We equip and maintain board stores for furniture makers, and we build our own handling equipment. At present two people carry raw chipboard from the infeed conveyor to the saws, and backs and board edges both suffer. We need an overhead gantry crane for wood panels that picks single boards from a stack and sets them down anywhere in a fenced bay, at the press of a button outside the fence.

The bay has four parallel lines of roof steel, 4290, 4500 and 3990 mm apart. We can slot them 18 x 40 mm where needed. The faces that can bear a load lie 6.05 m above the floor. Boards measure up to 1440 x 1035 mm and can be reached only from above. The air is dusty and the hall unheated. Work runs in two shifts. Wearing parts must be replaceable on site from trade stock.

We build six a year. Our shop saws, bends, turns, mills, welds, laser cuts and paints. Our suppliers cast, forge, mould, plate, cut gears and stock lifting, drive and control parts.

| Need | Target or limit |
|---|---|
| Rated load | 100 kg |
| Field served | at least 10 x 10 m |
| Clear bay at roof level | 16 x 16 m |
| Heights | grip a board 0.5 m above the floor; carry it with its underside at 3.8 m |
| Pace | 25 boards an hour over the longest path |
| Swing | at rest within 2 s of stopping |
| Grip | twice the rated load, on raw chipboard |
| Loss of current or air | board stays held for 30 s |
| Weight on the roof, with load | at most 3000 kg |
| Roof steel out of level | up to 10 mm either way |
| Supply | 400 V three-phase, 3.3 kW; air at 6 bar |
| Cost of parts and shop hours | 60,000 euros each |

The designer's answer:

**What the bay asks for**

Twenty-five boards an hour leaves 144 s for a round trip. The longest trip crosses the field twice and uses the full lift four times. Lips that grip at 0.5 m and carry an 18 mm board at 3.8 m need 3.3 m of stroke. I estimate 100 kg for the gripper, 210 kg for the guide that keeps it from swinging, 240 kg for the carriage and 705 kg for the bridge. With the load, 650 kg moves along the bridge and 1355 kg along the bay.

**Four runways and a light bridge**

The bridge could span between the outer two roof lines. Over 12.8 m, a 180 x 106 x 4 rail sags more than 100 mm under half the carriage and its own weight. A deeper girder costs headroom and roof load. I use all four lines instead. The longest span is then 4.5 m. The carriage puts 2.5 kN m into each rail and the bridge's own weight 0.7 kN m; over 91 cm³ that is 35 MPa.

Roll-formed enclosed track serves both runways and bridge. Its slot faces down, so dust stays off the running faces, and it comes ready from trade stock. Three 4.4 m lengths make 13.2 m; four would not fit the bay. Each runway hangs from eleven M16 bolts on ball seats, which level it by 13 mm either way.

Twelve trolleys, eight for the bridge and four for the carriage, run on flanged acetal wheels with 6203 bearings. One trolley guides the bridge and seven float sideways in their forks, so a slightly skewed bridge does not jam.

**Pulling the bridge square**

Driven wheels are the simple answer, but with the carriage away an end runway carries only about 1.2 kN. On dusty steel, at a friction of 0.15, that gives 180 N. Half the bridge needs 176 N to accelerate at 0.5 m/s² and some 70 N to roll, so the wheels would slip. Toothed belts, T10 and 50 wide, do not depend on grip.

The first and last runways each have a 0.55 kW motor with a 25:1 worm gearbox. At 77 % efficiency it gives 72 N m, or 755 N at the 95.5 mm pulley radius. The worse-placed drive moves about 960 kg: 480 N to accelerate and 190 N to roll. Encoders keep the two in step; a shaft between them would be 12.8 m long. The same drive moves the carriage, which needs about 450 N. Speed is 0.56 m/s.

**A tower that folds under the roof**

A hook on a chain swings. A telescopic mast of three tubes needs nearly 2 m closed for a 3.3 m stroke, and only 1.66 m lies between the bridge and the raised board. A scissor tower folds flatter: at the top, bridge underside and cup lips are 1.10 m apart.

Two faces would guide in one direction only, so there are four. Each has six stages of arms with 1170 mm between end pins, which swing between about 5 and 40 degrees. To reach a board at 0.5 m, four stages would have to open to 71 degrees, narrowing the tower to 0.37 m where six keep 0.91 m.

The scissors guide and the hoist carries. If both belts were lost, the rollers would stop at the ends of their slots. At rest there, one face would push up to 5.3 kN into one slot end and bend the end arm with 1.8 kN m. A 50 x 30 tube with a 2 mm wall would see 495 MPa at its middle hole; with 4 mm it sees 314 MPa, under the 355 of S355. A falling tower at least doubles that, to 628 MPa, and would bend the arms. The thick wall goes into stages 1, 2 and 6, and the other three keep 2 mm to save weight.

**Two belts instead of a rope**

A rope would walk some 65 mm along its drum. A flat belt winds on itself and stays in one plane. Two polyester belts, 60 x 4 and 740 mm apart, also keep the gripper level in that direction. They leave the drums between guide rollers, where a switch on each detects a slack belt.

The hoist lifts the load, the gripper and half the tower: 305 kg, or 3.0 kN. On full drums, at 98 mm radius, that is 293 N m. A 1.5 kW motor with a 50:1 worm gearbox is good for 340 N m. Its 20 N m brake holds 1000 N m at the drums even without gear friction.

**Holding leaky board**

Sixteen 100 mm cups, counted at 85 mm working width and 33 kPa, hold 3.0 kN. They screw into four aluminium tubes that are also the vacuum passages, so four hoses serve instead of sixteen. A flow valve shuts any uncovered cup. The tubes form a sprung carrier with 22 mm of stroke, and two sensors report contact 4 mm before its bumpers meet. Without current the ejector keeps sucking, so only a live signal releases a board.

**What six a year and the price allow**

No piece earns a mould or a die. Frames are sawn S235 hollow section and laser-cut plate, welded and painted. Arms are drilled in one jig; their pivot seats are reamed or bored after welding, which would distort them. Pins are turned C45, running in PTFE-lined bushes that need no grease in the dust. Worm gear motors with inverters cost less than servo axes and are fast enough. Track, belts, bearings, cups, reels and switchgear are bought.

**Bringing power to a moving gripper**

One festoon takes six lines to the bridge. A second takes power, bus and air on to the carriage. A spring cable reel and a hose reel follow the gripper. Acetal wheels insulate, so each motor is bonded to its frame. A stop removes the hoist's torque, opens two contactors in series and closes the brake; the travel drives ramp down, then brake.

**Putting it up and keeping it running**

Faces, gripper and top frame are built on the floor. Runways go up first and are levelled, and trolleys run in from their ends. Then the bridge is raised and pinned, then the top frame, the four faces and the gripper. Buffers, drive heads and belts close the rails, and the festoons follow. For service, a rail end opens with through bolts, the belts open at their clamps, and pivots come apart pin by pin.

**Check against the brief**

- Rated load: to be tested. The hoist needs 293 of 340 N m at the worst drum radius, and friction in 80 pivots must come out of that margin.
- Field: met, 11.3 x 11.1 m between buffers.
- Bay: met, about 14.0 x 14.3 m over motors and festoon.
- Heights: carrying met; the board's underside reaches 4.2 m at the top sensor. Gripping at 0.5 m: to be tested. The carrier must be pressed 18 mm before contact is reported, so the gripper has to go on to 0.48 m. Geometry allows 0.42 m, but sagging arms may trip the bottom sensor at an estimated 0.47 m.
- Pace: met, 107 s of motion in 144 s.
- Swing: to be tested. The 1.1 s ramp is meant to last one swing of the tower.
- Grip: to be tested. At 33 kPa the cups, all within a 1440 x 1035 mm board, together hold three times the load, but leakage through raw chipboard decides the vacuum. It may also lift the board beneath, so single picking needs the same test.
- Loss of current: met while the air supply lasts. Loss of air: missed. The 7-litre tank lasts only seconds on raw chipboard, so the fence gates must stay locked until the gripper is down. The carriage must get an air receiver with a check valve that feeds the ejector for 30 s; its volume and its room there have to be worked out, and its weight loads the bridge and takes from the 85 N that the worse-placed runway drive has left.
- Roof weight: met by estimate, 2.6 of 3.0 t with the load; the parts still missing must stay within the rest.
- Level: met for the runways, 13 mm; missed for the fixed festoon rail. Its lugs do not adjust, and they end 0.68 m behind the last roof line, with no steel to bolt to. Brackets must carry the rail and level it by 10 mm either way. On that line alone they would twist its steel, so they have to reach back to the line before; how they hang there, their sag and their weight have to be worked out.
- Supply: met if lift and travel run in turn, as the pace assumes. The three travel motors give 1.65 kW and draw about 2.2 kW at 75 % efficiency; control adds 0.12 kW. Air: not shown; what pressure two festoons and a reel leave for the 6 bar ejector has to be worked out.
- Cost: not costed; parts and hours have to be priced before release. Trade track, worm drives and untooled steelwork serve it.
- Wearing parts: missed for the acetal wheels, belt shoes and steel rollers, which we make ourselves; trade parts must be found to fit.
- Two shifts, unheated hall: not shown. Belt, bush and gearbox life has to be worked out, and the lowest temperature asked of the buyer.

Weak spots remain. The bridge has no diagonals, so every ramp racks it and the tie joints take the moment; their fatigue has to be worked out, and diagonals added if they fail. A carriage that hits its buffers at full speed pushes about 7 kN sideways into the one guiding trolley, whose wheels and axles have to be worked out for it. If the lower slots alone caught the tower, the thin arms of stage 5 would be overloaded: they must get the 4 mm wall, whose 18 kg or so take from the margins of the hoist and the runway drives, and stage 4 be worked out again. A test must show that the upper slots share. No slot surely stops a fall, so the floor's safety relay must keep the gates locked until the gripper, loaded or empty, rests on a stack or stand; every entry then waits for it. Nothing tells that relay so yet: the contact sensors reach only the bus, and the slack-belt switches only the hoist inverter. A fail-safe signal has to be worked out.

The model that follows still lacks the air receiver, the festoon rail's brackets, the thicker arms, the trade wearing parts, the signal for the gates and the floor cabinet, whose controller and travel inverters the button outside the fence needs. I will not release it without them.

design.py (build123d, millimetres) builds the pieces and their assembly, and ends with product, the parts list, where each made piece names the folder of its shop programs. Its other words: bodies: what moves as one, the first standing still; joins: how the copies of a body hold; joints: a tree, each at 0 in the pose drawn; stops: copies that meet at the end of a range; loops: pins that close a linkage; couples: gears, screws, belts and cables; springs: their two ends; cables: drawn only; order: each copy with the way it comes from, and how far; show: about six seconds of the product at work; stands: false if it is held, hung or bolted down; mounted: what a wall, door or bench holds; carries: the load of its use; yearly: how many are made in a year; spec: the ratings, loads, sizes and flows of such a product; drives: what moves each axis; tools: tool points with their payload. Part 1 of 5:

FILE: design.py
"""Overhead scissor-lift gantry crane for wood panels, 100 kg: belt-driven bridge and carriage, belt hoist, four scissor faces, vacuum gripper."""

import math
from collections import defaultdict, namedtuple
from contextlib import contextmanager

from build123d import *


# ---------------------------------------------------------------- rails
RAIL_W, RAIL_H, RAIL_T, RAIL_SLOT, RAIL_L = 106, 180, 4, 30, 4400  # roll-formed crane track
SECTIONS = 3  # in each runway, bridge rail and festoon rail
LINE_L = SECTIONS * RAIL_L
RUNWAY_X, RUNWAY_Z = -LINE_L / 2, 5760  # left end and underside
BRIDGE_X, BRIDGE_Y, BRIDGE_Z = 650, -1065, 5480  # half gauge, front end, underside
BRIDGE_OVERHANG, BAY = 210, 4500
BRIDGE_TIE_TUBE = (100, 80, 5)  # width, height, wall
TIE_PLATE_L, TIE_PLATE_H, TIE_PLATE_T = 180, 96, 12
RUNWAY_YS = [BRIDGE_Y + y for y in (BRIDGE_OVERHANG, BAY, 2 * BAY, LINE_L - BRIDGE_OVERHANG)]
HANGER_XS = (-6200, -4900, -3020, -1100, 0, 1100, 3020, 4900, 6200)  # besides the saddles that join the sections
SADDLE_W, SADDLE_H, SADDLE_T, SADDLE_L, SADDLE_MOUTH = 120, 200, 6, 140, 64
JOINT_BOLT_PITCH, SADDLE_PAD_W, SADDLE_PAD_T, PAD_RIM, SADDLE_BOLT_AT, SADDLE_BOLT_L = 90, 40, 30, 20, 36, 55
JOINT_SCREW_L, DOG_D, DOG_L, DOG_HOLE = 65, 12, 8, 12.2  # DIN 561 M16
HANGER_BOLT_L, LEVELLING, BALL_SEAT_D, BALL_SEAT_T, BALL_SEAT_H = 110, 13, 44, 7, 11  # a hanger levels 13 up or down; DIN 6319 washers
HANGER_HEAD_Z = RAIL_H + 2 + LEVELLING + HANGER_BOLT_L
END_HOLE_X, END_HOLE_ZS = 25, (25, 85)  # through bolts, from a rail's end and from its underside
CAP_T, CAP_GAP, CAP_LEG = 4, 5, 100
SPACER_D, SPACER_L = 20, RAIL_W - 2 * RAIL_T
RAIL_BUFFER_D, RAIL_BUFFER_L, RAIL_BUFFER_Z, BUFFER_STUD_L = 80, 120, 52, 20  # 65 J each at full speed sink it by about 35
BUFFER_PLATE_W, BUFFER_PLATE_T = 84, 12
BUFFER_FOOT = END_HOLE_X + SPACER_D / 2 + BUFFER_PLATE_T

# ---------------------------------------------------------------- trolleys
WHEEL_D, WHEEL_FLANGE_D, WHEEL_W, WHEEL_IN = 80, 92, 27, 9
GUIDE_FLANGE_T, WHEEL_FLANGE_T = 5, 3  # guide wheels have 1 of play a side; the others float by 3
WHEEL_BASE, WHEEL_Z, WHEEL_SEAT = 120, RAIL_T + WHEEL_D / 2, 19
TROLLEY_T, TROLLEY_L, TROLLEY_LOW, TROLLEY_HIGH, TONGUE_W = 15, 224, 14, 82, 56
STRIKER_T, STRIKER_W, STRIKER_LOW, STRIKER_HIGH, STRIKER_NECK = 8, 80, 10, 90, 16
TOE_W, TOE_H, TOE_GAP = 48, 12, 2
AXLE_D, AXLE_TIGHT, SEAT_TIGHT, WHEEL_TIGHT, CLIP_GROOVE_W = 20, 0.04, 0.01, 0.09, 1.1
LOAD_PIN_DROP, EYE_D, EYE_BORE, EYE_LEAD_IN = 33, 26, 16.5, 2
FORK_GAP, EYE_L, GUIDE_EYE_L = 60, 54, 58  # one trolley guides the bridge and seven float, so it can skew by 75 before a flange bears
FORK_T, FORK_W, FORK_OVER, FORK_BOLT_L, FORK_BOLT_SHANK = 12, 48, 22, 110, 72  # the eye rides on the plain shank of a bolt to ISO 4014
FORK_FOOT_W = 80  # on the bridge rails
Bearing = namedtuple("Bearing", "bore outside width split")
B6203, B6204 = Bearing(17, 40, 12, 24.4), Bearing(20, 47, 14, 28.6)

# ---------------------------------------------------------------- travel drives: T10 belt to DIN 7721, 50 wide
BELT_PITCH, BELT_W, BELT_T, BELT_TOOTH, PULLEY_TEETH = 10, 50, 2, 2.5, 60
PULLEY_R = PULLEY_TEETH * BELT_PITCH / (2 * math.pi)
PULLEY_OUT, PULLEY_Z = 150, 25  # axle beyond the rail's end, and over its underside
PULLEY_W, PULLEY_FLANGE_D, PULLEY_HUB_D, IDLER_TIGHT = 60, 200, 60, 0.015
BELT_Z = PULLEY_Z - PULLEY_R  # pitch line of the working strand, under the rail
CHEEK_T, CHEEK_R, GUARD_T, GUARD_R = 12, 112, 3, 107
IDLER_SPACER, IDLER_SPACER_L = (26, 21), (RAIL_W - PULLEY_W) / 2 - 0.3
SHAFT_HEAD_D, SHAFT_HEAD_H, END_WASHER_T, JOURNAL_HOLE = 44, 6, 6, 40
SHOE_L, SHOE_W, SHOE_T, SHOE_RAMP, SHOE_BOLT_PITCH, SHOE_SPACER, SHOE_AT = 120, 90, 18, 30, 70, (12, 9), 300
SHOE_TOP = math.floor(PULLEY_Z + PULLEY_R - BELT_T / 2 - BELT_TOOTH + 0.1)  # the return strand's tooth tips
SHOE_RUN = SHOE_T / math.tan(math.radians(SHOE_RAMP))
SHAFT_PLAY, SHAFT_TAP, AXLE_TAP = 0.05, (24, 30), (22, 29)  # depths of thread and of drill
CLAMP_L, CLAMP_W, CLAMP_H, CLAMP_PLATE_L, CLAMP_PLATE_T, CLAMP_SCREWS = 120, 80, 20, 100, 12, (60, 62)
CLAMP_HEAD_L, YOKE_RIM, YOKE_NOTCH = 20, 15, (60, 4)
# Two tension bolts flank each belt end in the plane of its cords, with 50 of stroke; the pretension of 1400 N takes 19 of it.
CLAMP_FROM, LUG_FROM, LUG_T, TENSION_PITCH, TENSION_BOLT_L = 135, 60, 15, 96, 80  # clamps and lugs, from the middle of the anchor
LUG_BASE_L, LUG_BASE_W, LUG_BASE_T = 170, 80, 15
ANCHOR_X, ANCHOR_DROP = 340, 110  # the anchor's place on a tie; its seat under the rail
# worm gear motors: centre distance, case width and radius, hollow shaft, spigot, screw circle, key, worm, motor flange, frame and length
Gear = namedtuple("Gear", "centres width radius bore hub spigot circle screw key key_depth worm flange_at flange motor stack ratio")
TRAVEL = Gear(63, 124, 72, 25, 40, 70, 100, 8, 8, 4, 28, 95, 120, 170, 150, 25)
HOIST = Gear(90, 144, 103, 35, 50, 90, 130, 10, 10, 5, 36, 130, 140, 195, 230, 50)
HUB_PROUD, KEYWAY_HUB, ROTOR_SHAFT_D, OUTPUT_BEARING_W, SEAL_W, CASE_THREAD_L = 6, 3.3, 20, 12, 8, 22
MOTOR_NECK, MOTOR_TAIL, PLUG_BACK = 35, 130, 26  # flange to fins; fins to the cowl's end; encoder plug from that end

# ---------------------------------------------------------------- scissors
ARM_L, ARM_W, ARM_T, ARM_WALL, ARM_END = 1170, 50, 30, 2, 25
HEAVY_WALL, HEAVY_STAGES = 4, (1, 2, 6)
STAGES, ARM_ANGLE, OPEN_ANGLE = 6, 31, 40
STAGE_W, STAGE_H = ARM_L * math.cos(math.radians(ARM_ANGLE)), ARM_L * math.sin(math.radians(ARM_ANGLE))
OPEN_W, OPEN_H = ARM_L * math.cos(math.radians(OPEN_ANGLE)), ARM_L * math.sin(math.radians(OPEN_ANGLE))
FACE_X, FACE_Y = 600, 715
TOP_PIVOT_Z = 5090
LOW_PIVOT_Z = TOP_PIVOT_Z - STAGES * STAGE_H
BOSS_HOLE, BOSS_L, BOSS_PILOT, WELD_PLAY = 25, 36, 20, 0.2
PIN_D, PIN_PLAY, PIN_THREAD, PIN_HEX, PIN_HEAD = 16, 0.06, 12, 24, 7
PIN_RELIEF = (9.4, 3)  # diameter and width of the thread's undercut, DIN 76
BUSH_T, END_PLAY = 1, 0.1
ARM_PITCH = BOSS_L + BUSH_T + END_PLAY  # between the planes of the inner and the outer arms
PIVOT_SHANK = BOSS_PILOT + BOSS_L + 2 * BUSH_T + 3 * END_PLAY
PIVOT_RISE, PIVOT_PLATE_T, PIVOT_LUG_W = 40, 10, 56
ROLLER_D, ROLLER_PLAY, ROLLER_FLANGE_D, TRACK_RIM, TRACK_OVERRUN = 40, 0.6, 52, 15, 2

# ---------------------------------------------------------------- carriage; tubes are width, height, wall
MAIN_TUBE, TIE_TUBE, POST_TUBE, ARM_TUBE, PEDESTAL_TUBE = (80, 80, 3), (60, 80, 3), (60, 60, 3), (40, 40, 3), (80, 160, 4)
TOP_Z0 = TOP_PIVOT_Z + PIVOT_RISE
TOP_Z1 = TOP_Z0 + MAIN_TUBE[1]
MAIN_X0, MAIN_X1, MAIN_Y, SIDE_X, CROSS_Y = -770, 700, 753, 645, 300
TOP_SPAN = 2 * MAIN_Y - MAIN_TUBE[0]
POST_X, POST_Y, POST_L, LEG_L, POST_CAP_T, TUBE_CAP_T = 470, 560, 420, 180, 8, 3
BUMPER_D, BUMPER_H, BUMPER_STUD_L = 40, 20, 12
HANGER_POST_L, CARRIAGE_FORK_L, PEDESTAL_L = 185, 140, 180
PAD_T, PAD_L, PAD_W = 20, 180, 48
LIFT_BELT_X, LIFT_BELT_W, LIFT_BELT_T, LIFT_R = 370, 60, 4, 76  # LIFT_R: to the middle of the outer turn
DRUM_CORE_D, DRUM_FLANGE_D, DRUM_ROOM, DRUM_W, DRUM_HUB_D, DRUM_HUB_L, DRUM_PIN_R = 120, 216, 64, 80, 66, 24, 47
DRUM_PIN_D, DRUM_POCKET_D, DRUM_POCKET_L, DRUM_SLOT_W, DRUM_SLOT_L = 12, 22, 70.5, 12, 63
DRUM_PIN_HEAD, DRUM_PIN_STEP, DRUM_PIN_TAIL, DRUM_GRIP = (25, 3), 9, 4, DRUM_W + 0.3
HOIST_X, HOIST_SHAFT_L, TORQUE_PLATE_T, DRUM_KEY_AT = 90, 986, 8, 14
TORQUE_ARM_L, TORQUE_HUB_R, TORQUE_END_R, TORQUE_EYE = LIFT_R + CROSS_Y, 85, 38, (50, 40, 30)
TORQUE_BUSH_L, TORQUE_LUG_W, TORQUE_LUG_T, TORQUE_LUG_GRIP, TORQUE_SLOT = 36, 96, 10, 40, 23
SHAFT_SPACER, BEARING_SPACER, PAD_BOLTS = (50, 42), (44, 36), 130
SPACER_SEAT_D, SPACER_SEAT_L = 50.4, 4
BELT_GUIDE_D, BELT_GUIDE_L, BELT_GUIDE_GAP, BELT_GUIDE_Z = 40, 86, 5, TOP_Z0 - 28  # rollers
BELT_GUIDE_SHANK = BOSS_PILOT + BELT_GUIDE_L + 2 * BUSH_T + 6 * END_PLAY
GUIDE_PLATE_W, GUIDE_PLATE_T, GUIDE_PLATE_YS = 116, 8, (-112, 80)
SLACK_SWITCH, SLACK_SWITCH_AT, SLACK_SCREWS, FEELER_D, FEELER_W = (30, 64, 28), (40, -76), ((-10, -10), (10, -10)), 18, 20  # EN 50047 housing
Reel = namedtuple("Reel", "x z d winding")
CABLE_REEL, HOSE_REEL = Reel(250, 5090, 370, 165), Reel(-165, 5090, 420, 170)
REEL_STAND, REEL_W, REEL_SCREWS, REEL_PLATE_T, REEL_PLATE_W, REEL_FLANGE_T, REEL_INLET_L = 30, 100, 110, 8, 160, 16, 20
REEL_Y = -CROSS_Y - TIE_TUBE[0] / 2 - REEL_PLATE_T - REEL_STAND - REEL_W / 2
TAB_W, TAB_T, SHORT_REACH, TAB_REACH, MAST_REACH = 40, 12, PIVOT_RISE, 130, 330  # sensor brackets
HUB_X, HUB_WAYS, BOTTOM_SENSOR_Y = -250, 5, 783  # junction box of the hoist's sensors; the lower limit looks at a roller's flange
SENSOR_GAP, SENSOR_L, SENSOR_NOSE, SENSOR_NUT_H, FLAG_T, FLAG_L, FLAG_AHEAD = 4, 70, 30, 4, 8, 300, 250

# ---------------------------------------------------------------- gripper
GRIP_TUBE, BEAM_TUBE, DUCT_TUBE = (70, 70, 2), (40, 80, 2), (40, 40, 5)
GRIP_Z = LOW_PIVOT_Z - PIVOT_RISE  # top of the frame
CUP_XS, CUP_YS = (-360, -180, 35, 320), (-630, -210, 210, 630)
DUCT_L, DUCT_DROP, DUCT_PORT_Y, G14, G14_PITCH = 1320, 84, 120, 13.16, 1.337  # ports G1/4 to ISO 228
BAR_W, BAR_T, BAR_L = 50, 10, 820
GUIDE_X, GUIDE_D, GUIDE_H, GUIDE_SPIGOT, GUIDE_BORE, GUIDE_SEAT_D = 250, 32, 10, 4, 18, 23  # short, wide guides let the carrier tilt to the stack
COLLAR_D, COLLAR_T, STUD_HOLE, STUD_NECK, CARRIER_BUMPER = 32, 6, 12.2, 1, (30, 12)
BAR_Z = GRIP_Z - DUCT_DROP + DUCT_TUBE[1] + BAR_T  # top of the carrier's bars
GUIDE_Z = GRIP_Z + BEAM_TUBE[1]
CARRIER_STROKE = GRIP_Z - BAR_Z - CARRIER_BUMPER[1]
GUIDE_SHANK = GUIDE_Z + GUIDE_H + STUD_NECK - BAR_Z - COLLAR_T
SPRING_D, SPRING_WIRE, SPRING_COILS, SPRING_FREE, SPRING_FITTED, SPRING_HOLE = 23, 2.5, 16, 116, GUIDE_Z - GUIDE_SPIGOT - BAR_Z - COLLAR_T, 30
LIFT_PLATE_T, LIFT_PLATE_W = 12, 100
STIRRUP_Z, STIRRUP_GAP, STIRRUP_W, STIRRUP_H, STIRRUP_T, STIRRUP_BASE_T, STIRRUP_PIN_Z = 1700, 90, 40, 200, 8, 15, 75
ROD_L, ROD_TAIL, BELT_TAIL = 330, 18, 100
DECK_Y0, DECK_Y1, DECK_T = -520, -110, 3
TANK_D, TANK_L, TANK_RISE = 190, 300, 205
# what stands on the deck: x, y, and the pitch of its two screws along x
DECK = {"tank": (-40, -365, 100), "ejector": (HOSE_REEL.x - 30, REEL_Y, 60), "valve": (-330, -450, 50), "filter": (-300, -270, 50), "manifold": (-40, -150, 80), "box": (137, REEL_Y, 100)}
CONTACT_SENSOR_Y, CONTACT_SENSOR_HOLE = POST_Y - BEAM_TUBE[0] / 2 - SHORT_REACH, 18  # front and rear, over the third duct
PORT_DEPTH, PORT_THREAD_L, FITTING_HEX_H, SWITCH_L, FOOT_THREAD_L = 12, 7, 6, 65, 10
MAIN_HOSE, BRANCH_HOSE, G12, G12_PITCH, G12_DRILL, INLET_TAP, INLET_THREAD_L = 16, 10, 20.96, 1.814, 19, (12, 18), 9  # inlet G1/2 to ISO 228
MANIFOLD_L, MANIFOLD_W, MANIFOLD_BORE, MANIFOLD_PITCH, MANIFOLD_PORT_L, MANIFOLD_TAP = 140, 45, 11.8, 28, 11, (8.5, 12)
PANEL_X0, PANEL_X1, PANEL_Y0, PANEL_Y1, PANEL_T = -605, 430, -745, 695, 18
LIFT_UP = TOP_Z0 - LEG_L - GRIP_Z - POST_L - 2 * POST_CAP_T - BUMPER_H
LIFT_DOWN = STAGES * (OPEN_H - STAGE_H)

# ---------------------------------------------------------------- festoons
FESTOON_W, FESTOON_H, FESTOON_T, FESTOON_SLOT = 56, 80, 2.5, 16
FESTOON_X, FESTOON_Z = -905, 5600  # on the bridge
FEED_Y, FEED_Z = 12600, 5840  # behind the last runway
FESTOON_HOLE, FESTOON_HOLE_Z, FESTOON_CAP_T, FESTOON_CAP_LEG = 25, 22, 3, 45
FESTOON_ARM_OFFSET, FESTOON_LOOPS, LINE_DROP = 80, 6, 70  # LINE_DROP: cables under the festoon rail
FESTOON_ARM_L = -FESTOON_X - BRIDGE_X - (RAIL_W + FESTOON_W) / 2
FESTOON_STAY_T, FESTOON_STAY_H = 6, ARM_TUBE[1]  # flat bars behind the front arm
LANES, LANE_PITCH, LANE_D, FESTOON_SLACK = 6, 17, 13, 1.02
RELIEF_Y, DRIP_Y, DRIP_Z, FIXED_Y, FIXED_X, TOW_ARM_L = -230, -740, 4575, 12060, 6270, 620
TOW_Y, RUNNER_L, RUNNER_WHEEL_D = 230, 108, 50  # the loops begin behind the cabinet; cable trolleys
CLAMP_TAB_W, CLAMP_TAB_T, CLAMP_TAB_BACK, CLAMP_TAB_SCREWS = 40, 10, 15, 20
CABLE_CLAMP_L, RING_L, RING_Z, RING_YS = 30, 20, 5530, range(-700, 11800, 1550)
RING_X = BRIDGE_X - (RAIL_W + ARM_TUBE[0]) / 2
FESTOON_LUG_RIM, FESTOON_LUG_T, FESTOON_LUGS = 20, 6, 2 * SECTIONS  # they reach up to the hangers' steelwork
FESTOON_LUG_H = RUNWAY_Z + HANGER_HEAD_Z - FEED_Z - FESTOON_H - FESTOON_LUG_RIM

# ---------------------------------------------------------------- boxes: length between the end plates, width, depth, gland thread, gland places
Case = namedtuple("Case", "length width depth gland glands")
CABINET = Case(650, 370, 200, 20, [(135 - 45 * k, 44 + 18 * k) for k in range(7)])
BUTTON_BOX = Case(300, 250, 120, 20, [(45 * k - 85, 60) for k in range(3)])
GRIP_BOX = Case(180, 160, 80, 16, [(24 * k - 60, 60 - 20 * (k % 2)) for k in range(6)])
BOX_T, BOX_LIP, BOX_END_T, LID_INSET = 2, 24, 5, (25, 12)
RIVET_HOLE, RIVET_HEAD_T, RIVET_L, RIVET_THREAD_L, GASKET_T = 6, 1, 10, 4.5, 1.5  # the lid stops on the rivet nuts' heads and squeezes the foam by a third
CABINET_Y, CABINET_Z, STRAP_W, STRAP_T = -290, 4920, 50, 8
CABINET_SCREWS, BUTTON_SCREWS = (400, 290), (220, 160)
DIN_L, DIN_X, DIN_SCREWS, TERMINAL_RAIL_L, TERMINAL_X, TERMINAL_SCREWS = 430, -95, 410, 320, 160, 300  # top-hat rail to EN 60715
# switchgear: places along the rail, width, height, depth
SWITCHGEAR = {
    "Circuit breaker": ([77], 54, 85, 70),
    "Stop contactor": ([26, -20], 45, 80, 120),
    "Hoist inverter": ([-85], 72, 180, 150),
    "Power supply": ([-148], 40, 125, 115),
    "Safety relay": ([-183], 23, 100, 115),
    "Brake relay": ([-205], 18, 90, 70),
    "Bus station": ([-251], 70, 100, 72),
}
PCB_L, PCB_W, PCB_T, PCB_SCREWS, STANDOFF_L = 80, 110, 1.6, (70, 100), 10
PCB_TERMINAL_X, PCB_TERMINAL_YS, PCB_TERMINAL_Z = 22, (-39, -24, -9, 5, 17, 36), 9
TERMINAL_BLOCK, TERMINAL_Z, MODULE_SHOULDER = (40, 60, 55), 28, 15
GLAND_H, GLAND_THREAD_L = 26, 8
VENT_D, VENT_FLANGE, VENT_FLANGE_T, VENT_SCREWS, VENT_PITCH, VENT_Y, FAN_DEPTH = 125, 150, 3, (130, 130), 200, 115, 40
EARTH_AT, EARTH_STUD_L, EARTH_FOOT_T, EARTH_LUG_L, EARTH_LUG_T = (100, -140), 16, 2, 22, 1
FENCE_X, FENCE_Y, FENCE_H, FOOT_W, FOOT_T = -1140, -1830, 1900, 200, 8
BUTTON_X, BUTTON_Z = -945, 1210
STOP_BUTTON_AT, BUTTONS_AT = (-65, -50), [(8, -80), (-62, 43), (12, 43), (87, 43)]  # down and to the right of the lid's middle
BUTTON_HOLE, BUTTON_BARREL_L, CONTACT_W, CONTACT_L = 22.3, 14, 30, 45  # holes to IEC 60947-5-1
LEGEND_W, LEGEND_UP, LEGEND_DOWN, LEGEND_T = 44, 46, 16, 1  # blank legend plates behind the right-hand buttons
CONNECTOR_SCREWS, CONNECTOR_H, CONNECTOR_PITCH, CONNECTOR_RISE, SOCKET_L = 50, 50, 24, 70, 50

# ---------------------------------------------------------------- fasteners
CLEAR = {3: 3.4, 4: 4.5, 5: 5.5, 6: 6.6, 8: 9, 10: 11, 12: 13, 16: 17}
COARSE = {3: 0.5, 4: 0.7, 5: 0.8, 6: 1, 8: 1.25, 10: 1.5, 12: 1.75, 16: 2}
FLATS = {4: 7, 6: 10, 8: 13, 12: 18, 16: 24}
BOLT_HEAD = {8: 5.3, 12: 7.5, 16: 10}
THIN_NUT_H = {12: 6, 16: 8}
NUT_H = {4: 3.2, 6: 5.2, 8: 6.8, 12: 10.8, 16: 14.8}
SOCKET_HEAD = {3: 5.5, 4: 7, 5: 8.5, 6: 10, 8: 13, 10: 16}
SET_SCREW_L, WASHER_T, SMALL_WASHER_T = 16, 3, 2.5

# ---------------------------------------------------------------- catalogue parts
FLANGED_BUSH_BORE = 16  # shaft diameter
FLANGED_BUSH_OD = 18  # housing bore
FLANGED_BUSH_L = 17  # length in all, flange included
FLANGED_BUSH_FLANGE = 24  # flange diameter
FLANGED_BUSH_T = 1  # flange thickness
FLANGED_BUSH_CH = 0.6  # length of the lead-in outside
Circlip = namedtuple("Circlip", "groove lug back")  # DIN 471: groove diameter, height of the lugs, width opposite the gap
AXLE_CLIP, PIN_CLIP, DRUM_CLIP = Circlip(16.2, 3.8, 2.3), Circlip(15.2, 3.7, 2.2), Circlip(11.5, 3.3, 1.8)
CLIP_T, CLIP_HOLE, CLIP_LUG_W, CLIP_GAP = 1, 1.7, 3.4, 3.3
OVAL_L, OVAL_W, OVAL_T, OVAL_H, OVAL_BOLTS, OVAL_HOLE = 130, 68, 14, 27, 99, 16  # housing of the flange bearing UCFL205
OVAL_MIDDLE, OVAL_RING_L, OVAL_RING_SHORT, UC205 = 16, 34.1, 14.3, Bearing(25, 52, 17, 33.7)  # its insert
GRUB_D, GRUB_L, GRUB_AT, GRUB_ANGLES = 6, 6, 30, (30, 150)  # in its inner ring
TRAVEL_KEY_B = 8  # width
TRAVEL_KEY_H = 7  # height
TRAVEL_KEY_L = 50  # length over the round ends
TRAVEL_KEY_CHAMFER = 0.3  # chamfer of the long edges
HOIST_KEY_B = 10  # width
HOIST_KEY_H = 8  # height
HOIST_KEY_L = 140  # length over the round ends, in the worm wheel: 60 MPa at 340 N m
DRUM_KEY_L = 90  # the same in each drum: 49 MPa
HOIST_KEY_CHAMFER = 0.5  # chamfer of the long edges
PILLOW_BLOCK_H = 47.6  # shaft height
PILLOW_BLOCK_L = 167  # length of the foot
PILLOW_BLOCK_A = 48  # width of the foot
PILLOW_BLOCK_E = 127  # bolt spacing
PILLOW_BLOCK_HOLE = 17  # bolt slot width
PILLOW_BLOCK_SLOT = 21  # bolt slot length
PILLOW_BLOCK_G = 18  # foot thickness at the bolts
PILLOW_BLOCK_TOP = 93  # height in all
PILLOW_BLOCK_BODY = 33  # width of the housing round the bearing
PILLOW_BLOCK_BORE = 35  # shaft diameter
PILLOW_BLOCK_SEAT = 72  # ball seat of the insert
PILLOW_BLOCK_B = 42.9  # inner ring's length
PILLOW_BLOCK_SHORT = 17.5  # inner ring from the middle to its short end
PILLOW_BLOCK_BO = 20  # insert's outer ring width
PILLOW_BLOCK_RIM = 46.1  # inner ring's outside
PILLOW_BLOCK_GRUB = 8  # two grub screws, 120 degrees apart
PILLOW_BLOCK_KEY = 4  # hexagon key for them
PILLOW_BLOCK_END = 7  # grub screws from the long end
VACUUM_CUP_D = 100  # lip diameter, free
VACUUM_CUP_H = 26  # height of the rubber
VACUUM_CUP_NECK = 10  # height of the neck
VACUUM_CUP_WALL = 5  # wall thickness at the neck
VACUUM_CUP_POST = 12  # diameter of the spigot that holds the cup
VACUUM_CUP_BARB = 1.25  # how far the barb that keeps the cup on stands out of the spigot
VACUUM_CUP_CAVITY = 8  # depth of the hollow
VACUUM_CUP_N = 12  # stop pads in the hollow
VACUUM_CUP_DT = 13.16  # thread diameter, major
VACUUM_CUP_PITCH = 1.337  # thread pitch
VACUUM_CUP_LT = 9.5  # thread length
VACUUM_CUP_HEX = 17  # width across flats
VACUUM_CUP_HEX_H = 6  # height of the hexagon
VACUUM_CUP_BORE = 6  # suction bore
VACUUM_CUP_SEAT = 3  # seat of the flow valve, which shuts an uncovered cup; its ball is left off


# ================================================================ features
CUT = Mode.SUBTRACT
ON_BASE = (Align.CENTER, Align.CENTER, Align.MIN)


def disc(d, z0, z1, mode=Mode.ADD):
    with Locations((0, 0, z0)):
        Cylinder(d / 2, z1 - z0, align=ON_BASE, mode=mode)


def block(length, width, z0, z1, mode=Mode.ADD):
    with Locations((0, 0, z0)):
        Box(length, width, z1 - z0, align=ON_BASE, mode=mode)


def blind_thread(d, face, depths):
    """Tapped down from z = face; the core hole runs on below the thread and ends flat."""
    core = round(d - COARSE[d], 1)
    disc(d, face - depths[0], face, CUT)
    disc(core, face - depths[1], face, CUT)


def rims(builder, d, *heights):
    """The round edges of that diameter at those heights."""
    return [e for e in builder.edges().filter_by(GeomType.CIRCLE) if abs(2 * e.radius - d) < 1e-4 and any(abs(e.arc_center.Z - z) < 1e-4 for z in heights)]


def hollow(width, height, wall, slot=0):
    """A cold-formed hollow section about its middle, open below by the slot."""
    with BuildSketch() as section:
        RectangleRounded(width, height, 2 * wall)
        RectangleRounded(width - 2 * wall, height - 2 * wall, wall, mode=CUT)
        if slot:
            with Locations((0, -height / 2)):
                Rectangle(slot, 3 * wall, mode=CUT)
    return section.sketch


def tube(section, length, holes=()):
    """A sawn tube along z; holes are (diameter, z) through top and bottom."""
    with BuildPart() as piece:
        extrude(hollow(*section), amount=length)
        for d, z in holes:
            with Locations(Location((0, 0, z), (90, 0, 0))):
                Cylinder(d / 2, section[1], mode=CUT)
    return piece.part


def plate(width, y0, y1, thickness, holes=(), corner=3):
    """A flat plate that stands on its edge y0; holes are (diameter, x, y)."""
    with BuildPart() as piece:
        with BuildSketch() as flat:
            with Locations((0, (y0 + y1) / 2)):
                Rectangle(width, y1 - y0)
            if corner:
                fillet(flat.vertices().group_by(Axis.Y)[-1], corner)
            for d, x, y in holes:
                with Locations((x, y)):
                    Circle(d / 2, mode=CUT)
        extrude(amount=thickness)
    return piece.part


def tube_cap(section, thickness, hole=0):
    """Closes a tube's end, and leaves half the wall free for the weld."""
    with BuildPart() as cap:
        with BuildSketch():
            RectangleRounded(section[0] - section[2], section[1] - section[2], 1.5 * section[2])
            if hole:
                Circle(hole / 2, mode=CUT)
        extrude(amount=thickness)
    return cap.part


def grid(pitches):
    return [(i * pitches[0] / 2, j * pitches[1] / 2) for i in (-1, 1) for j in (-1, 1)]


def screw_circle(gear):
    return grid([gear.circle * math.sqrt(0.5)] * 2)


def row(count, pitch):
    return [pitch * (k - (count - 1) / 2) for k in range(count)]


# ================================================================ rails
def rail(width, height, wall, slot, holes=(), roof=()):
    """A length of roll-formed track along x, with its underside on z = 0; holes are (diameter, x, z) through both webs, roof (diameter, x, y)."""
    with BuildPart() as piece:
        extrude(Plane.YZ * Pos(0, height / 2) * hollow(width, height, wall, slot), amount=RAIL_L)
        for d, x, z in holes:
            with Locations(Location((x, 0, z), (90, 0, 0))):
                Cylinder(d / 2, width, mode=CUT)
        for d, x, y in roof:
            with Locations((x, y)):
                disc(d, height - wall, height, CUT)
    return piece.part


DOG_HOLES = [(DOG_HOLE, x, 0) for x in (JOINT_BOLT_PITCH / 2, RAIL_L - JOINT_BOLT_PITCH / 2)]
SHOE_XS = (SHOE_AT, RAIL_L - SHOE_AT)


def make_end_rail():
    return rail(RAIL_W, RAIL_H, RAIL_T, RAIL_SLOT, [(CLEAR[12], END_HOLE_X, z) for z in END_HOLE_ZS], DOG_HOLES[1:])


def make_middle_rail():
    return rail(RAIL_W, RAIL_H, RAIL_T, RAIL_SLOT, roof=DOG_HOLES + [(CLEAR[8], x, y) for x in SHOE_XS for y in row(2, SHOE_BOLT_PITCH)])


def make_festoon_middle_rail():
    return rail(FESTOON_W, FESTOON_H, FESTOON_T, FESTOON_SLOT)


def make_festoon_end_rail():
    return rail(FESTOON_W, FESTOON_H, FESTOON_T, FESTOON_SLOT, [(CLEAR[8], FESTOON_HOLE, FESTOON_HOLE_Z)])


def saddle(bolts):
    """A slice of tube that hooks under the rail; bolts (thread, x) stand in a pad on its roof."""
    with BuildPart() as piece:
        extrude(Plane.YZ * Pos(0, SADDLE_H / 2 - SADDLE_T) * hollow(SADDLE_W, SADDLE_H, SADDLE_T, SADDLE_MOUTH), amount=SADDLE_L / 2, both=True)
        for d, x in bolts:
            with Locations((x, 0)):
                disc(CLEAR[d], RAIL_H, SADDLE_H, CUT)
    return piece.part


def saddle_pad(bolts):
    places = [x for _, x in bolts]
    with BuildPart() as pad:
        with Locations(((min(places) + max(places)) / 2, 0)):
            block(max(places) - min(places) + 2 * PAD_RIM, SADDLE_PAD_W, 0, SADDLE_PAD_T)
        for d, x in bolts:
            with Locations((x, 0)):
                Hole(d / 2)
    return pad.part


# The middle bolt only hangs and levels the saddle. The others press the rail onto the hooks; at a joint their dog points pin both lengths in line.
HANGER_BOLTS = [(16, 0), (12, SADDLE_BOLT_AT)]
JOINT_BOLTS = [(16, x) for x in row(3, JOINT_BOLT_PITCH / 2)]


def make_hanger_saddle():
    return saddle(HANGER_BOLTS)


def make_joint_saddle():
    return saddle(JOINT_BOLTS)


def make_hanger_pad():
    return saddle_pad(HANGER_BOLTS)


def make_joint_pad():
    return saddle_pad(JOINT_BOLTS)


def make_joint_screw():
    with BuildPart() as screw:
        add(hexagon(12, 11))
        disc(16, DOG_L - JOINT_SCREW_L, 0)
        disc(DOG_D, -JOINT_SCREW_L, 0)
        chamfer(rims(screw, DOG_D, -JOINT_SCREW_L), 1.5)
    return screw.part


def make_ball_seat():
    """Cone seat and ball washer, drawn as one; it lies over an 18 x 40 slot across the hall's steelwork"""
    with BuildPart() as seat:
        disc(BALL_SEAT_D, 0, BALL_SEAT_T)
        disc(30, 0, BALL_SEAT_H)
        Hole(CLEAR[16] / 2)
    return seat.part


def folded_cap(width, height, t, leg, holes):
    """A U over the rail's end, which lies at x = 0."""
    with BuildPart() as cap:
        with BuildSketch() as plan:
            with Locations((CAP_GAP + t, 0)):
                RectangleRounded(2 * leg, width + 2 * t, 2 * t, align=(Align.MAX, Align.CENTER))
            with Locations((CAP_GAP, 0)):
                RectangleRounded(2 * leg, width, t, align=(Align.MAX, Align.CENTER), mode=CUT)
            split(plan.sketch, Plane.YZ.offset(-leg))
        extrude(amount=height)
        for d, x, z in holes:
            with Locations(Location((-x, 0, z), (90, 0, 0))):
                Cylinder(d / 2, 2 * width, mode=CUT)
    return cap.part


def make_end_cap():
    return folded_cap(RAIL_W, RAIL_H, CAP_T, CAP_LEG, [(CLEAR[12], END_HOLE_X, z) for z in END_HOLE_ZS])


def make_festoon_cap():
    return folded_cap(FESTOON_W, FESTOON_H, FESTOON_CAP_T, FESTOON_CAP_LEG, [(CLEAR[8], FESTOON_HOLE, FESTOON_HOLE_Z)])


def round_tube(outside, inside, length):
    with BuildPart() as piece:
        disc(outside, -length / 2, length / 2)
        Hole(inside / 2)
    return piece.part


def make_rail_spacer():
    return round_tube(SPACER_D, CLEAR[12], SPACER_L)


def make_buffer_plate():
    return plate(BUFFER_PLATE_W, -BUFFER_PLATE_W / 2, BUFFER_PLATE_W / 2, BUFFER_PLATE_T, [(12, 0, 0)])


def stud_buffer(d, height, thread, stud_l):
    with BuildPart() as buffer:
        disc(d, 0, height)
        fillet(rims(buffer, d, height), d / 10)
        disc(thread, -stud_l, 0)
    return buffer.part


def make_rail_buffer():
    return stud_buffer(RAIL_BUFFER_D, RAIL_BUFFER_L, 12, BUFFER_STUD_L)


def make_belt_shoe():
    """Carries the return strand on its teeth, clear over the trolleys: between shoes it sags 6 at 1400 N and 20 at 400 N, of 27."""
    with BuildPart() as shoe:
        with BuildSketch(Plane.XZ):
            Polygon((-SHOE_L / 2, -SHOE_T), (SHOE_L / 2, -SHOE_T), (SHOE_L / 2 - SHOE_RUN, 0), (SHOE_RUN - SHOE_L / 2, 0), align=None)
        extrude(amount=SHOE_W / 2, both=True)
        with GridLocations(0, SHOE_BOLT_PITCH, 1, 2):
            Hole(4)
    return shoe.part


def make_shoe_spacer():
    return round_tube(*SHOE_SPACER, RAIL_H - RAIL_T - SHOE_TOP)


def make_bridge_tie():
    return tube(BRIDGE_TIE_TUBE, 2 * (BRIDGE_X - TIE_PLATE_T) - RAIL_W)


def make_tie_plate():
    return plate(TIE_PLATE_L, -TIE_PLATE_H, 0, TIE_PLATE_T)


def make_bridge_fork():
    foot = BRIDGE_Z + RAIL_H - RUNWAY_Z + LOAD_PIN_DROP
    with BuildPart() as fork:
        with BuildSketch() as flat:
            Polygon((0, foot), (FORK_FOOT_W / 2, foot), (FORK_W / 2, 0), (FORK_W / 2, FORK_OVER), (0, FORK_OVER), align=None)
            mirror(about=Plane.YZ)
            fillet(flat.vertices().group_by(Axis.Y)[-1], 18)
            Circle(CLEAR[16] / 2, mode=CUT)
        extrude(amount=FORK_T)
    return fork.part


def make_carriage_fork():
    return plate(FORK_W, FORK_OVER - CARRIAGE_FORK_L, FORK_OVER, FORK_T, [(CLEAR[16], 0, 0)], 18)


def make_festoon_arm():
    return tube(ARM_TUBE, FESTOON_ARM_L)


def make_festoon_stay():
    """On edge: carries the festoon rail, and gives lengthwise when the bridge bows. The front arm alone locates the rail."""
    with BuildPart() as stay:
        block(FESTOON_STAY_T, FESTOON_STAY_H, 0, FESTOON_ARM_L)
    return stay.part


def make_festoon_lug():
    return plate(2 * FESTOON_LUG_RIM, -FESTOON_LUG_H, FESTOON_LUG_RIM, FESTOON_LUG_T, [(CLEAR[12], 0, 0)], 15)


def make_bridge_tow_arm():
    return tube(ARM_TUBE, TOW_ARM_L)


def make_carriage_tow_arm():
    return tube(ARM_TUBE, -FESTOON_X - SIDE_X - MAIN_TUBE[0] / 2 + CLAMP_TAB_W)


def clamp_bracket(reach):
    return plate(CLAMP_TAB_W, -reach, -CLAMP_TAB_BACK, CLAMP_TAB_T, [(6, x, -2 * CLAMP_TAB_BACK) for x in row(2, CLAMP_TAB_SCREWS)])


def make_clamp_tab():
    return clamp_bracket(LINE_DROP)


def make_tow_mast():
    return clamp_bracket(FESTOON_Z - LINE_DROP - (TOP_Z0 + TOP_Z1 + ARM_TUBE[1]) / 2)


def make_cable_ring():
    return tube(ARM_TUBE, RING_L)


def make_ring_grommet():
    width, _, wall = ARM_TUBE
    seat = width - 2 * wall + 0.8  # squeezed into the ring
    with BuildPart() as grommet:
        with BuildSketch():
            RectangleRounded(seat, seat, wall)
        extrude(amount=RING_L)
        with BuildSketch():
            RectangleRounded(width - 2, width - 2, 2 * wall)
        extrude(amount=-2)
        with BuildSketch():
            RectangleRounded(30, 30, wall)
        extrude(amount=RING_L, both=True, mode=CUT)
    return grommet.part


def make_cable_clamp():
    with BuildPart() as clamp:
        with BuildSketch():
            with Locations((0, -CLAMP_TAB_BACK)):
                RectangleRounded((LANES + 1) * LANE_PITCH, 56, 5)
            with GridLocations(LANE_PITCH, 0, LANES, 1):
                Circle(LANE_D / 2, mode=CUT)
            with Locations(*[(x, -2 * CLAMP_TAB_BACK) for x in row(2, CLAMP_TAB_SCREWS)]):
                Circle(CLEAR[6] / 2, mode=CUT)
        extrude(amount=CABLE_CLAMP_L)
    return clamp.part


def make_cable_trolley():
    with BuildPart() as trolley:
        block(RUNNER_L, FESTOON_SLOT - 2, -12, FESTOON_H - FESTOON_T - 1)
        block(CABLE_CLAMP_L, FESTOON_SLOT - 2, LANE_D - LINE_DROP, 0)
        with Locations(*[Location((x, 0, FESTOON_T + RUNNER_WHEEL_D / 2), (90, 0, 0)) for x in row(2, RUNNER_L / 2)]):
            Cylinder(RUNNER_WHEEL_D / 2, FESTOON_W - 4 * FESTOON_T - 1)  # wheel pairs
        with BuildSketch(Plane.YZ):
            with Locations((0, -LINE_DROP)):
                RectangleRounded((LANES + 1) * LANE_PITCH, 30, 5)
                with GridLocations(LANE_PITCH, 0, LANES, 1):
                    Circle(LANE_D / 2, mode=CUT)
        extrude(amount=CABLE_CLAMP_L / 2, both=True)
    return trolley.part


# ================================================================ trolleys
def make_trolley_plate():
    with BuildPart() as body:
        with BuildSketch() as flat:
            with Locations((0, (TROLLEY_LOW + TROLLEY_HIGH) / 2)):
                Rectangle(TROLLEY_L, TROLLEY_HIGH - TROLLEY_LOW)
            with Locations((0, -LOAD_PIN_DROP)):
                Rectangle(TONGUE_W, LOAD_PIN_DROP + TROLLEY_LOW, align=(Align.CENTER, Align.MIN))
                Circle(TONGUE_W / 2)
            fillet(flat.vertices().filter_by_position(Axis.Y, 0, TROLLEY_HIGH).filter_by_position(Axis.X, -TONGUE_W, TONGUE_W), 12)
            with Locations((0, -LOAD_PIN_DROP)):
                Circle((EYE_D + WELD_PLAY) / 2, mode=CUT)
            with Locations(*[(x, WHEEL_Z) for x in row(2, WHEEL_BASE)]):
                Circle(AXLE_D / 2, mode=CUT)
        extrude(amount=TROLLEY_T)
    return body.part


def make_trolley_striker():
    """Across each end of a trolley: the head meets the buffer, and the toe runs under the rail's lips and keeps the flanges in the slot."""
    with BuildPart() as striker:
        with BuildSketch() as flat:
            for width, low, high in ((STRIKER_W, STRIKER_LOW, STRIKER_HIGH), (STRIKER_NECK, -TOE_GAP, STRIKER_LOW), (TOE_W, -TOE_GAP - TOE_H, -TOE_GAP)):
                with Locations((0, (low + high) / 2)):
                    Rectangle(width, high - low)
            fillet(flat.vertices(), 3)
        extrude(amount=STRIKER_T)
    return striker.part


def sleeve(outside, inside, length, lead_in=0.5):
    with BuildPart() as piece:
        disc(outside, -length / 2, length / 2)
        Hole(inside / 2)
        chamfer(rims(piece, outside, -length / 2, length / 2), lead_in)
        chamfer(rims(piece, inside, -length / 2, length / 2), 0.5)
    return piece.part


def make_trolley_eye():
    return sleeve(EYE_D, EYE_BORE, EYE_L, EYE_LEAD_IN)


def make_guide_eye():
    return sleeve(EYE_D, EYE_BORE, GUIDE_EYE_L, EYE_LEAD_IN)


def make_trolley_axle():
    groove = WHEEL_SEAT + B6203.width
    with BuildPart() as axle:
        disc(AXLE_D + AXLE_TIGHT, -WHEEL_SEAT, WHEEL_SEAT)  # pressed into the plate
        disc(B6203.bore + SEAT_TIGHT, -groove - 4, groove + 4)  # k6 seats of the 6203 bearings
        chamfer(rims(axle, AXLE_D + AXLE_TIGHT, -WHEEL_SEAT, WHEEL_SEAT) + rims(axle, B6203.bore + SEAT_TIGHT, -groove - 4, groove + 4), 0.5)
        with BuildSketch(Plane.XY.offset(groove), Plane.XY.offset(-groove - CLIP_GROOVE_W)):  # DIN 471 grooves
            Circle(AXLE_D / 2)
            Circle(AXLE_CLIP.groove / 2, mode=CUT)
        extrude(amount=CLIP_GROOVE_W, mode=CUT)
    return axle.part


def flanged_wheel(flange):
    floor = WHEEL_SEAT + B6203.width
    with BuildPart() as wheel:
        disc(WHEEL_FLANGE_D, WHEEL_IN, WHEEL_IN + flange)  # runs in the rail's slot
        disc(WHEEL_D, WHEEL_IN, WHEEL_IN + WHEEL_W)
        disc(B6203.outside - WHEEL_TIGHT, WHEEL_IN, floor, CUT)  # the 6203 bearing is pressed in
        disc(B6203.outside - 6, floor, WHEEL_IN + WHEEL_W, CUT)
        ends = wheel.edges().group_by(Axis.Z)
        chamfer(ends[0] + ends[-1] + rims(wheel, WHEEL_FLANGE_D, WHEEL_IN + flange), 1)
    return wheel.part


def make_trolley_wheel():
    return flanged_wheel(WHEEL_FLANGE_T)


def make_guide_wheel():
    return flanged_wheel(GUIDE_FLANGE_T)


def inner_ring(bearing):
    with BuildPart() as ring:
        disc(bearing.split, 0, bearing.width)
        Hole(bearing.bore / 2)
    return ring.part


def outer_ring(bearing):
    with BuildPart() as ring:
        disc(bearing.outside, 0, bearing.width)
        chamfer(ring.edges().filter_by(GeomType.CIRCLE), 0.3)
        Hole(bearing.split / 2 + 0.05)
    return ring.part


def make_wheel_bearing_inner():
    return inner_ring(B6203)


def make_wheel_bearing_outer():
    return outer_ring(B6203)


def make_idler_bearing_inner():
    return inner_ring(B6204)


def make_idler_bearing_outer():
    return outer_ring(B6204)


def shoulder_pin(shank, tail):
    """Hexagon head above z = 0, running shank, and an M12 tail that draws the shoulder tight."""
    with BuildPart() as pin:
        with BuildSketch():
            RegularPolygon(PIN_HEX / 2, 6, major_radius=False)
        extrude(amount=PIN_HEAD)
        disc(PIN_D - PIN_PLAY, -shank, 0)
        disc(PIN_RELIEF[0], -shank - tail, -shank)
        disc(PIN_THREAD, -shank - tail, -shank - PIN_RELIEF[1])
        chamfer(rims(pin, PIN_D - PIN_PLAY, -shank), 0.4)
        chamfer(rims(pin, PIN_THREAD, -shank - tail), 1.2)
    return pin.part


# ================================================================ travel drives
def cheek(holes):
    """Side plate of a belt head, about the pulley's axis."""
    back, low, high = -PULLEY_OUT - CAP_LEG, 10 - PULLEY_Z, RAIL_H - 10 - PULLEY_Z
    touch = [math.atan2(y, back) - way * math.acos(CHEEK_R / math.hypot(back, y)) for y, way in ((low, -1), (high, 1))]
    below, above = [(CHEEK_R * math.cos(a), CHEEK_R * math.sin(a)) for a in touch]
    with BuildPart() as piece:
        with BuildSketch() as flat:
            with BuildLine():
                Polyline(above, (back, high), (back, low), below)
                ThreePointArc(below, (CHEEK_R, 0), above)
            make_face()
            fillet(flat.vertices().group_by(Axis.X)[0], 12)
            with Locations(*[(-PULLEY_OUT - END_HOLE_X, z - PULLEY_Z) for z in END_HOLE_ZS]):
                Circle(CLEAR[12] / 2, mode=CUT)
            for d, x, y in holes:
                with Locations((x, y)):
                    Circle(d / 2, mode=CUT)
        extrude(amount=CHEEK_T)
    return piece.part


def make_motor_cheek():
    return cheek([(TRAVEL.spigot + 0.3, 0, 0)] + [(CLEAR[TRAVEL.screw], x, y) for x, y in screw_circle(TRAVEL)])


def make_plain_cheek():
    return cheek([(CLEAR[12], 0, 0)])


def make_bearing_cheek():
    return cheek([(JOURNAL_HOLE, 0, 0)] + [(12, x, 0) for x in row(2, OVAL_BOLTS)])


def make_pulley_guard():
    with BuildPart() as guard:
        with BuildSketch() as ring:
            Circle(GUARD_R)
            Circle(GUARD_R - GUARD_T, mode=CUT)
            split(ring.sketch, Plane.YZ)
        extrude(amount=RAIL_W - 1)
    return guard.part


def keyseats(gear, keys):
    """Closed keyseats (z, length) to DIN 6885, in the +x side of a shaft along z."""
    with BuildPart() as seats:
        with BuildSketch(Plane.YZ.offset(gear.bore / 2 - gear.key_depth)):
            for z, length in keys:
                with Locations((0, z)):
                    SlotOverall(length, gear.key, rotation=90)
        extrude(amount=gear.key)
    return seats.part


def keyed_bore(gear, z0, z1):
    disc(gear.bore, z0, z1, CUT)
    with Locations(((gear.bore / 2 + KEYWAY_HUB) / 2, 0)):
        block(gear.bore / 2 + KEYWAY_HUB, gear.key, z0, z1, CUT)


PULLEY_AT = -CHEEK_T - RAIL_W / 2  # the pulley's middle, from the gearbox's face
DRIVE_KEYS = [(z, TRAVEL_KEY_L) for z in (PULLEY_AT + 10, TRAVEL.width / 2)]
HOIST_KEYS = [(HOIST_X + HOIST.width / 2, HOIST_KEY_L)]
DRUM_KEYS = [(z, DRUM_KEY_L) for z in row(2, 2 * (LIFT_BELT_X - DRUM_KEY_AT))]
DRIVE_SHAFT_END = TRAVEL.width + HUB_PROUD - 1
JOURNAL_END = 2 * PULLEY_AT - 38  # the far end runs in a flange bearing, so the belt does not pull on an overhung shaft


def make_drive_shaft():
    seat = PULLEY_AT - PULLEY_W / 2
    with BuildPart() as shaft:
        disc(SHAFT_HEAD_D, seat - SHAFT_HEAD_H, seat)
        disc(TRAVEL.bore - SHAFT_PLAY, JOURNAL_END, DRIVE_SHAFT_END)
        chamfer(rims(shaft, SHAFT_HEAD_D, seat - SHAFT_HEAD_H) + rims(shaft, TRAVEL.bore - SHAFT_PLAY, JOURNAL_END, DRIVE_SHAFT_END), 1)
        blind_thread(10, DRIVE_SHAFT_END, SHAFT_TAP)
        add(keyseats(TRAVEL, DRIVE_KEYS), mode=CUT)
    return shaft.part


def make_shaft_washer():
    return sleeve(SHAFT_HEAD_D, CLEAR[10], END_WASHER_T)


def toothed_rim():
    with BuildPart() as rim:
        with BuildSketch():
            Circle(PULLEY_R - BELT_T / 2)
            with PolarLocations(PULLEY_R - BELT_T / 2, PULLEY_TEETH):
                Polygon((-3, -1.9), (0.3, -3.3), (0.3, 3.3), (-3, 1.9), align=None, mode=CUT)
        extrude(amount=PULLEY_W / 2 - 2, both=True)
        for z in (-PULLEY_W / 2, PULLEY_W / 2 - 2):
            disc(PULLEY_FLANGE_D, z, z + 2)
        with BuildSketch(Plane.XY.offset(8), Plane.XY.offset(-PULLEY_W / 2)):
            Circle(PULLEY_R - 15)
            Circle(PULLEY_HUB_D / 2 + 5, mode=CUT)
        extrude(amount=PULLEY_W / 2 - 8, mode=CUT)
    return rim.part


def make_drive_pulley():
    with BuildPart() as pulley:
        add(toothed_rim())
        disc(PULLEY_HUB_D, 0, -PULLEY_AT - HUB_PROUD)
        Hole(TRAVEL.bore / 2)
        chamfer(rims(pulley, TRAVEL.bore, -PULLEY_W / 2), 1)
        keyed_bore(TRAVEL, -PULLEY_W, PULLEY_W)
    return pulley.part


def make_idler_pulley():
    with BuildPart() as pulley:
        add(toothed_rim())
        Hole(B6204.outside / 2 - 3)
        for z in (-PULLEY_W / 2, PULLEY_W / 2 - B6204.width):
            disc(B6204.outside - IDLER_TIGHT, z, z + B6204.width, CUT)
    return pulley.part

def make_idler_axle():
    shoulder = PULLEY_W / 2 - B6204.width
    with BuildPart() as axle:
        disc(B6204.bore + 6, -shoulder, shoulder)
        disc(B6204.bore + SEAT_TIGHT, -RAIL_W / 2, RAIL_W / 2)  # k6 seats of the 6204 bearings
        chamfer(rims(axle, B6204.bore + SEAT_TIGHT, -RAIL_W / 2, RAIL_W / 2) + rims(axle, B6204.bore + 6, -shoulder, shoulder), 0.6)
        with Locations(Rot(0, 0, 0), Rot(180, 0, 0)):
            blind_thread(12, RAIL_W / 2, AXLE_TAP)
    return axle.part


def make_idler_spacer():
    return round_tube(*IDLER_SPACER, IDLER_SPACER_L)


def toothed_belt(gap_at):
    """An open belt round both pulleys, from one pulley's axis along x; the teeth of the straight strands are left off"""
    span = LINE_L + 2 * PULLEY_OUT
    with BuildPart() as belt:
        with BuildSketch():
            with Locations((span / 2, 0)):
                SlotCenterToCenter(span, 2 * PULLEY_R + BELT_T)
                SlotCenterToCenter(span, 2 * PULLEY_R - BELT_T, mode=CUT)
            for x, start in ((0, 90), (span, -90)):
                with Locations((x, 0)), PolarLocations(PULLEY_R - BELT_T / 2, PULLEY_TEETH // 2, start, 180):
                    Polygon((-BELT_TOOTH, -1.7), (0.3, -2.7), (0.3, 2.7), (-BELT_TOOTH, 1.7), align=None)
            with Locations((gap_at + PULLEY_OUT, -PULLEY_R)):
                Rectangle(2 * CLAMP_FROM + CLAMP_L - CLAMP_PLATE_L, 20, mode=CUT)
        extrude(amount=BELT_W / 2, both=True)
    return belt.part


def make_runway_belt():
    return toothed_belt(ANCHOR_X - RUNWAY_X)


def make_bridge_belt():
    return toothed_belt(-BRIDGE_Y)


def make_clamp_block():
    with BuildPart() as piece:
        Box(CLAMP_L, CLAMP_W, CLAMP_H)
        with Locations(*grid(CLAMP_SCREWS)):
            Hole(4)
    return piece.part


def yoke(low, thickness, hole):
    """About the belt's pitch line; the belt's spare end lies in the notch."""
    width, depth = YOKE_NOTCH
    with BuildPart() as piece:
        add(plate(TENSION_PITCH + 2 * YOKE_RIM, low, YOKE_RIM, thickness, [(hole, x, 0) for x in row(2, TENSION_PITCH)], 10))
        with BuildSketch():
            with Locations((0, YOKE_RIM)):
                RectangleRounded(width, 2 * (YOKE_RIM + depth), depth)
        extrude(amount=thickness, mode=CUT)
    return piece.part


def make_clamp_head():
    return yoke(-BELT_T / 2 - CLAMP_H, CLAMP_HEAD_L, 12)


def make_belt_clamp_plate():
    with BuildPart() as piece:
        block(CLAMP_PLATE_L, CLAMP_W, 0, CLAMP_PLATE_T)
        with GridLocations(BELT_PITCH, 0, CLAMP_PLATE_L // BELT_PITCH, 1):
            block(5, CLAMP_W, 0, BELT_TOOTH, CUT)
        with Locations(*grid(CLAMP_SCREWS)):
            Hole(CLEAR[8] / 2)
    return piece.part


def make_tension_lug():
    return yoke(LUG_BASE_T - ANCHOR_DROP - BELT_Z, LUG_T, CLEAR[12])


def make_lug_base():
    """Closes the pretension between the two lugs, and spreads the drive's pull along the tube."""
    return plate(LUG_BASE_L, -LUG_BASE_W / 2, LUG_BASE_W / 2, LUG_BASE_T, corner=0)


# ================================================================ worm gear motors with brake and encoder
def worm_axis(gear):
    return Plane((0, -gear.centres, gear.width / 2), x_dir=(0, 1, 0), z_dir=(1, 0, 0))


def fins_end(gear):
    return gear.flange_at + MOTOR_NECK + gear.stack


def rotor_bearings(gear):
    return (8 - gear.radius, gear.flange_at - B6204.width, fins_end(gear))


def gear_case(gear):
    with BuildPart() as case:
        disc(2 * gear.radius, 0, gear.width)
        fillet(case.edges().filter_by(GeomType.CIRCLE), 8)
        with BuildSketch(*[Plane.XY.offset(gear.width / 2 + z - 3) for z in row(6, 14)]):  # cooling grooves
            Circle(gear.radius + 1)
            Circle(gear.radius - 4, mode=CUT)
        extrude(amount=6, mode=CUT)
        disc(gear.spigot, 1 - HUB_PROUD, gear.width + HUB_PROUD - 1)
        with BuildSketch(worm_axis(gear).offset(-gear.radius)):
            RectangleRounded(gear.centres + 14, gear.width - 36, 22)
        extrude(amount=gear.radius + gear.flange_at)
        with Locations(worm_axis(gear)):
            disc(gear.flange, gear.flange_at - 12, gear.flange_at)
            disc(B6204.outside, 8 - gear.radius, gear.flange_at, CUT)
        disc(2 * gear.radius - 22, 26, gear.width - 26, CUT)
        disc(gear.hub + 22, -HUB_PROUD, gear.width + HUB_PROUD, CUT)
        with Locations(*screw_circle(gear)):
            disc(gear.screw, 0, CASE_THREAD_L, CUT)
    return case.part


def worm_wheel(gear):
    with BuildPart() as wheel:
        disc(gear.hub, -HUB_PROUD, gear.width + HUB_PROUD)
        disc(2 * gear.centres - gear.worm - 1, gear.width / 2 - 14, gear.width / 2 + 14)
        keyed_bore(gear, -HUB_PROUD, gear.width + HUB_PROUD)
    return wheel.part


def plain_ring(outside, inside, width):
    with BuildPart() as ring:
        disc(outside, 0, width)
        Hole(inside / 2 + 0.03)
    return ring.part


def rotor(gear):
    end = fins_end(gear)
    with BuildPart() as piece:
        disc(ROTOR_SHAFT_D, 9 - gear.radius, end + 105)
        disc(gear.worm, rotor_bearings(gear)[0] + B6204.width + 0.1, rotor_bearings(gear)[1] - 0.1)  # worm
        disc(0.5 * gear.motor - 1, end - gear.stack + 25, end - 25)  # squirrel cage
    return piece.part


def stator(gear):
    end = fins_end(gear)
    with BuildPart() as piece:
        disc(0.8 * gear.motor, end - gear.stack + 25, end - 25)
        disc(0.72 * gear.motor, end - gear.stack + 3, end - 3)  # end windings
        fillet(rims(piece, 0.72 * gear.motor, end - gear.stack + 3, end - 3), 9)
        disc(0.5 * gear.motor, 0, end, CUT)
    return piece.part


def motor_entry(gear):
    """The mouth of the terminal box's gland, on the side of the gearbox's mounting face."""
    return (gear.motor / 2 + 18, -62, gear.flange_at + MOTOR_NECK + 60)


def motor_frame(gear):
    start, end = gear.flange_at + MOTOR_NECK, fins_end(gear)
    x, y, z = motor_entry(gear)
    with BuildPart() as piece:
        with BuildSketch(Plane.XY.offset(start)):
            Circle(0.44 * gear.motor)
            with PolarLocations(0.46 * gear.motor, 24):
                Rectangle(0.08 * gear.motor, 4)
        extrude(amount=gear.stack)
        disc(gear.flange, gear.flange_at, start)
        with Locations((0, 0, start - 14)):
            Cone(gear.flange / 2, 0.44 * gear.motor, 14, align=ON_BASE)
        disc(0.84 * gear.motor, end, end + B6204.width)  # end shield, which the brake disc rubs on
        with Locations((x - 8, 0, z)):
            Box(56, 90, 90)  # terminal box
        with Locations((x + 22, 0, z)):
            Box(6, 96, 96)
        with Locations(Location((x, y, z), (-90, 0, 0))):
            disc(24, 0, 20)
        disc(0.8 * gear.motor, start, end, CUT)
        disc(B6204.outside, gear.flange_at, end + B6204.width, CUT)
    return piece.part


def brake_disc(gear):
    with BuildPart() as piece:
        disc(0.5 * gear.motor, fins_end(gear) + 14.2, fins_end(gear) + 22)
        disc(ROTOR_SHAFT_D, 0, 2 * fins_end(gear), CUT)
    return piece.part


def brake_magnet(gear):
    end = fins_end(gear)
    with BuildPart() as piece:
        disc(0.68 * gear.motor, end + 22.2, end + 28)  # armature
        disc(0.68 * gear.motor, end + 28.4, end + 56)  # coil and springs
        with PolarLocations(0.3 * gear.motor, 3):
            disc(9, end + B6204.width, end + 59)
        disc(ROTOR_SHAFT_D + 8, end, end + 60, CUT)
    return piece.part


def motor_fan(gear):
    end = fins_end(gear)
    with BuildPart() as fan:
        disc(40, end + 62, end + 82)
        with PolarLocations(0.25 * gear.motor, 7):
            block(0.34 * gear.motor, 3, end + 62, end + 82)
        disc(ROTOR_SHAFT_D, end, end + 90, CUT)
    return fan.part


def encoder_entry(gear):
    return (gear.motor / 2 + 12, 0, fins_end(gear) + MOTOR_TAIL - PLUG_BACK)


def encoder(gear):
    end = fins_end(gear)
    with BuildPart() as piece:
        disc(58, end + 86, end + MOTOR_TAIL - 2)
        with Locations(Location(encoder_entry(gear), (0, -90, 0))):
            disc(14, 0, encoder_entry(gear)[0] - 20)  # M12 socket
        disc(ROTOR_SHAFT_D + 0.2, end + 86, end + 106, CUT)
    return piece.part


def cowl(gear):
    start, end = fins_end(gear), fins_end(gear) + MOTOR_TAIL
    with BuildPart() as piece:
        disc(gear.motor, start, end)
        fillet(rims(piece, gear.motor, end), 16)
        disc(gear.motor - 4, start, end - 16, CUT)
        with Locations((0, 0, end - 16)):
            Cone(gear.motor / 2 - 2, gear.motor / 2 - 16, 14, align=ON_BASE, mode=CUT)
        with PolarLocations(0.3 * gear.motor, 18):  # air grille
            block(0.18 * gear.motor, 6, end - 3, end, CUT)
        with Locations(Location(encoder_entry(gear), (0, -90, 0))):
            disc(14, 0, 30, CUT)
    return piece.part


def make_travel_gear_case():
    return gear_case(TRAVEL)


def make_travel_worm_wheel():
    return worm_wheel(TRAVEL)
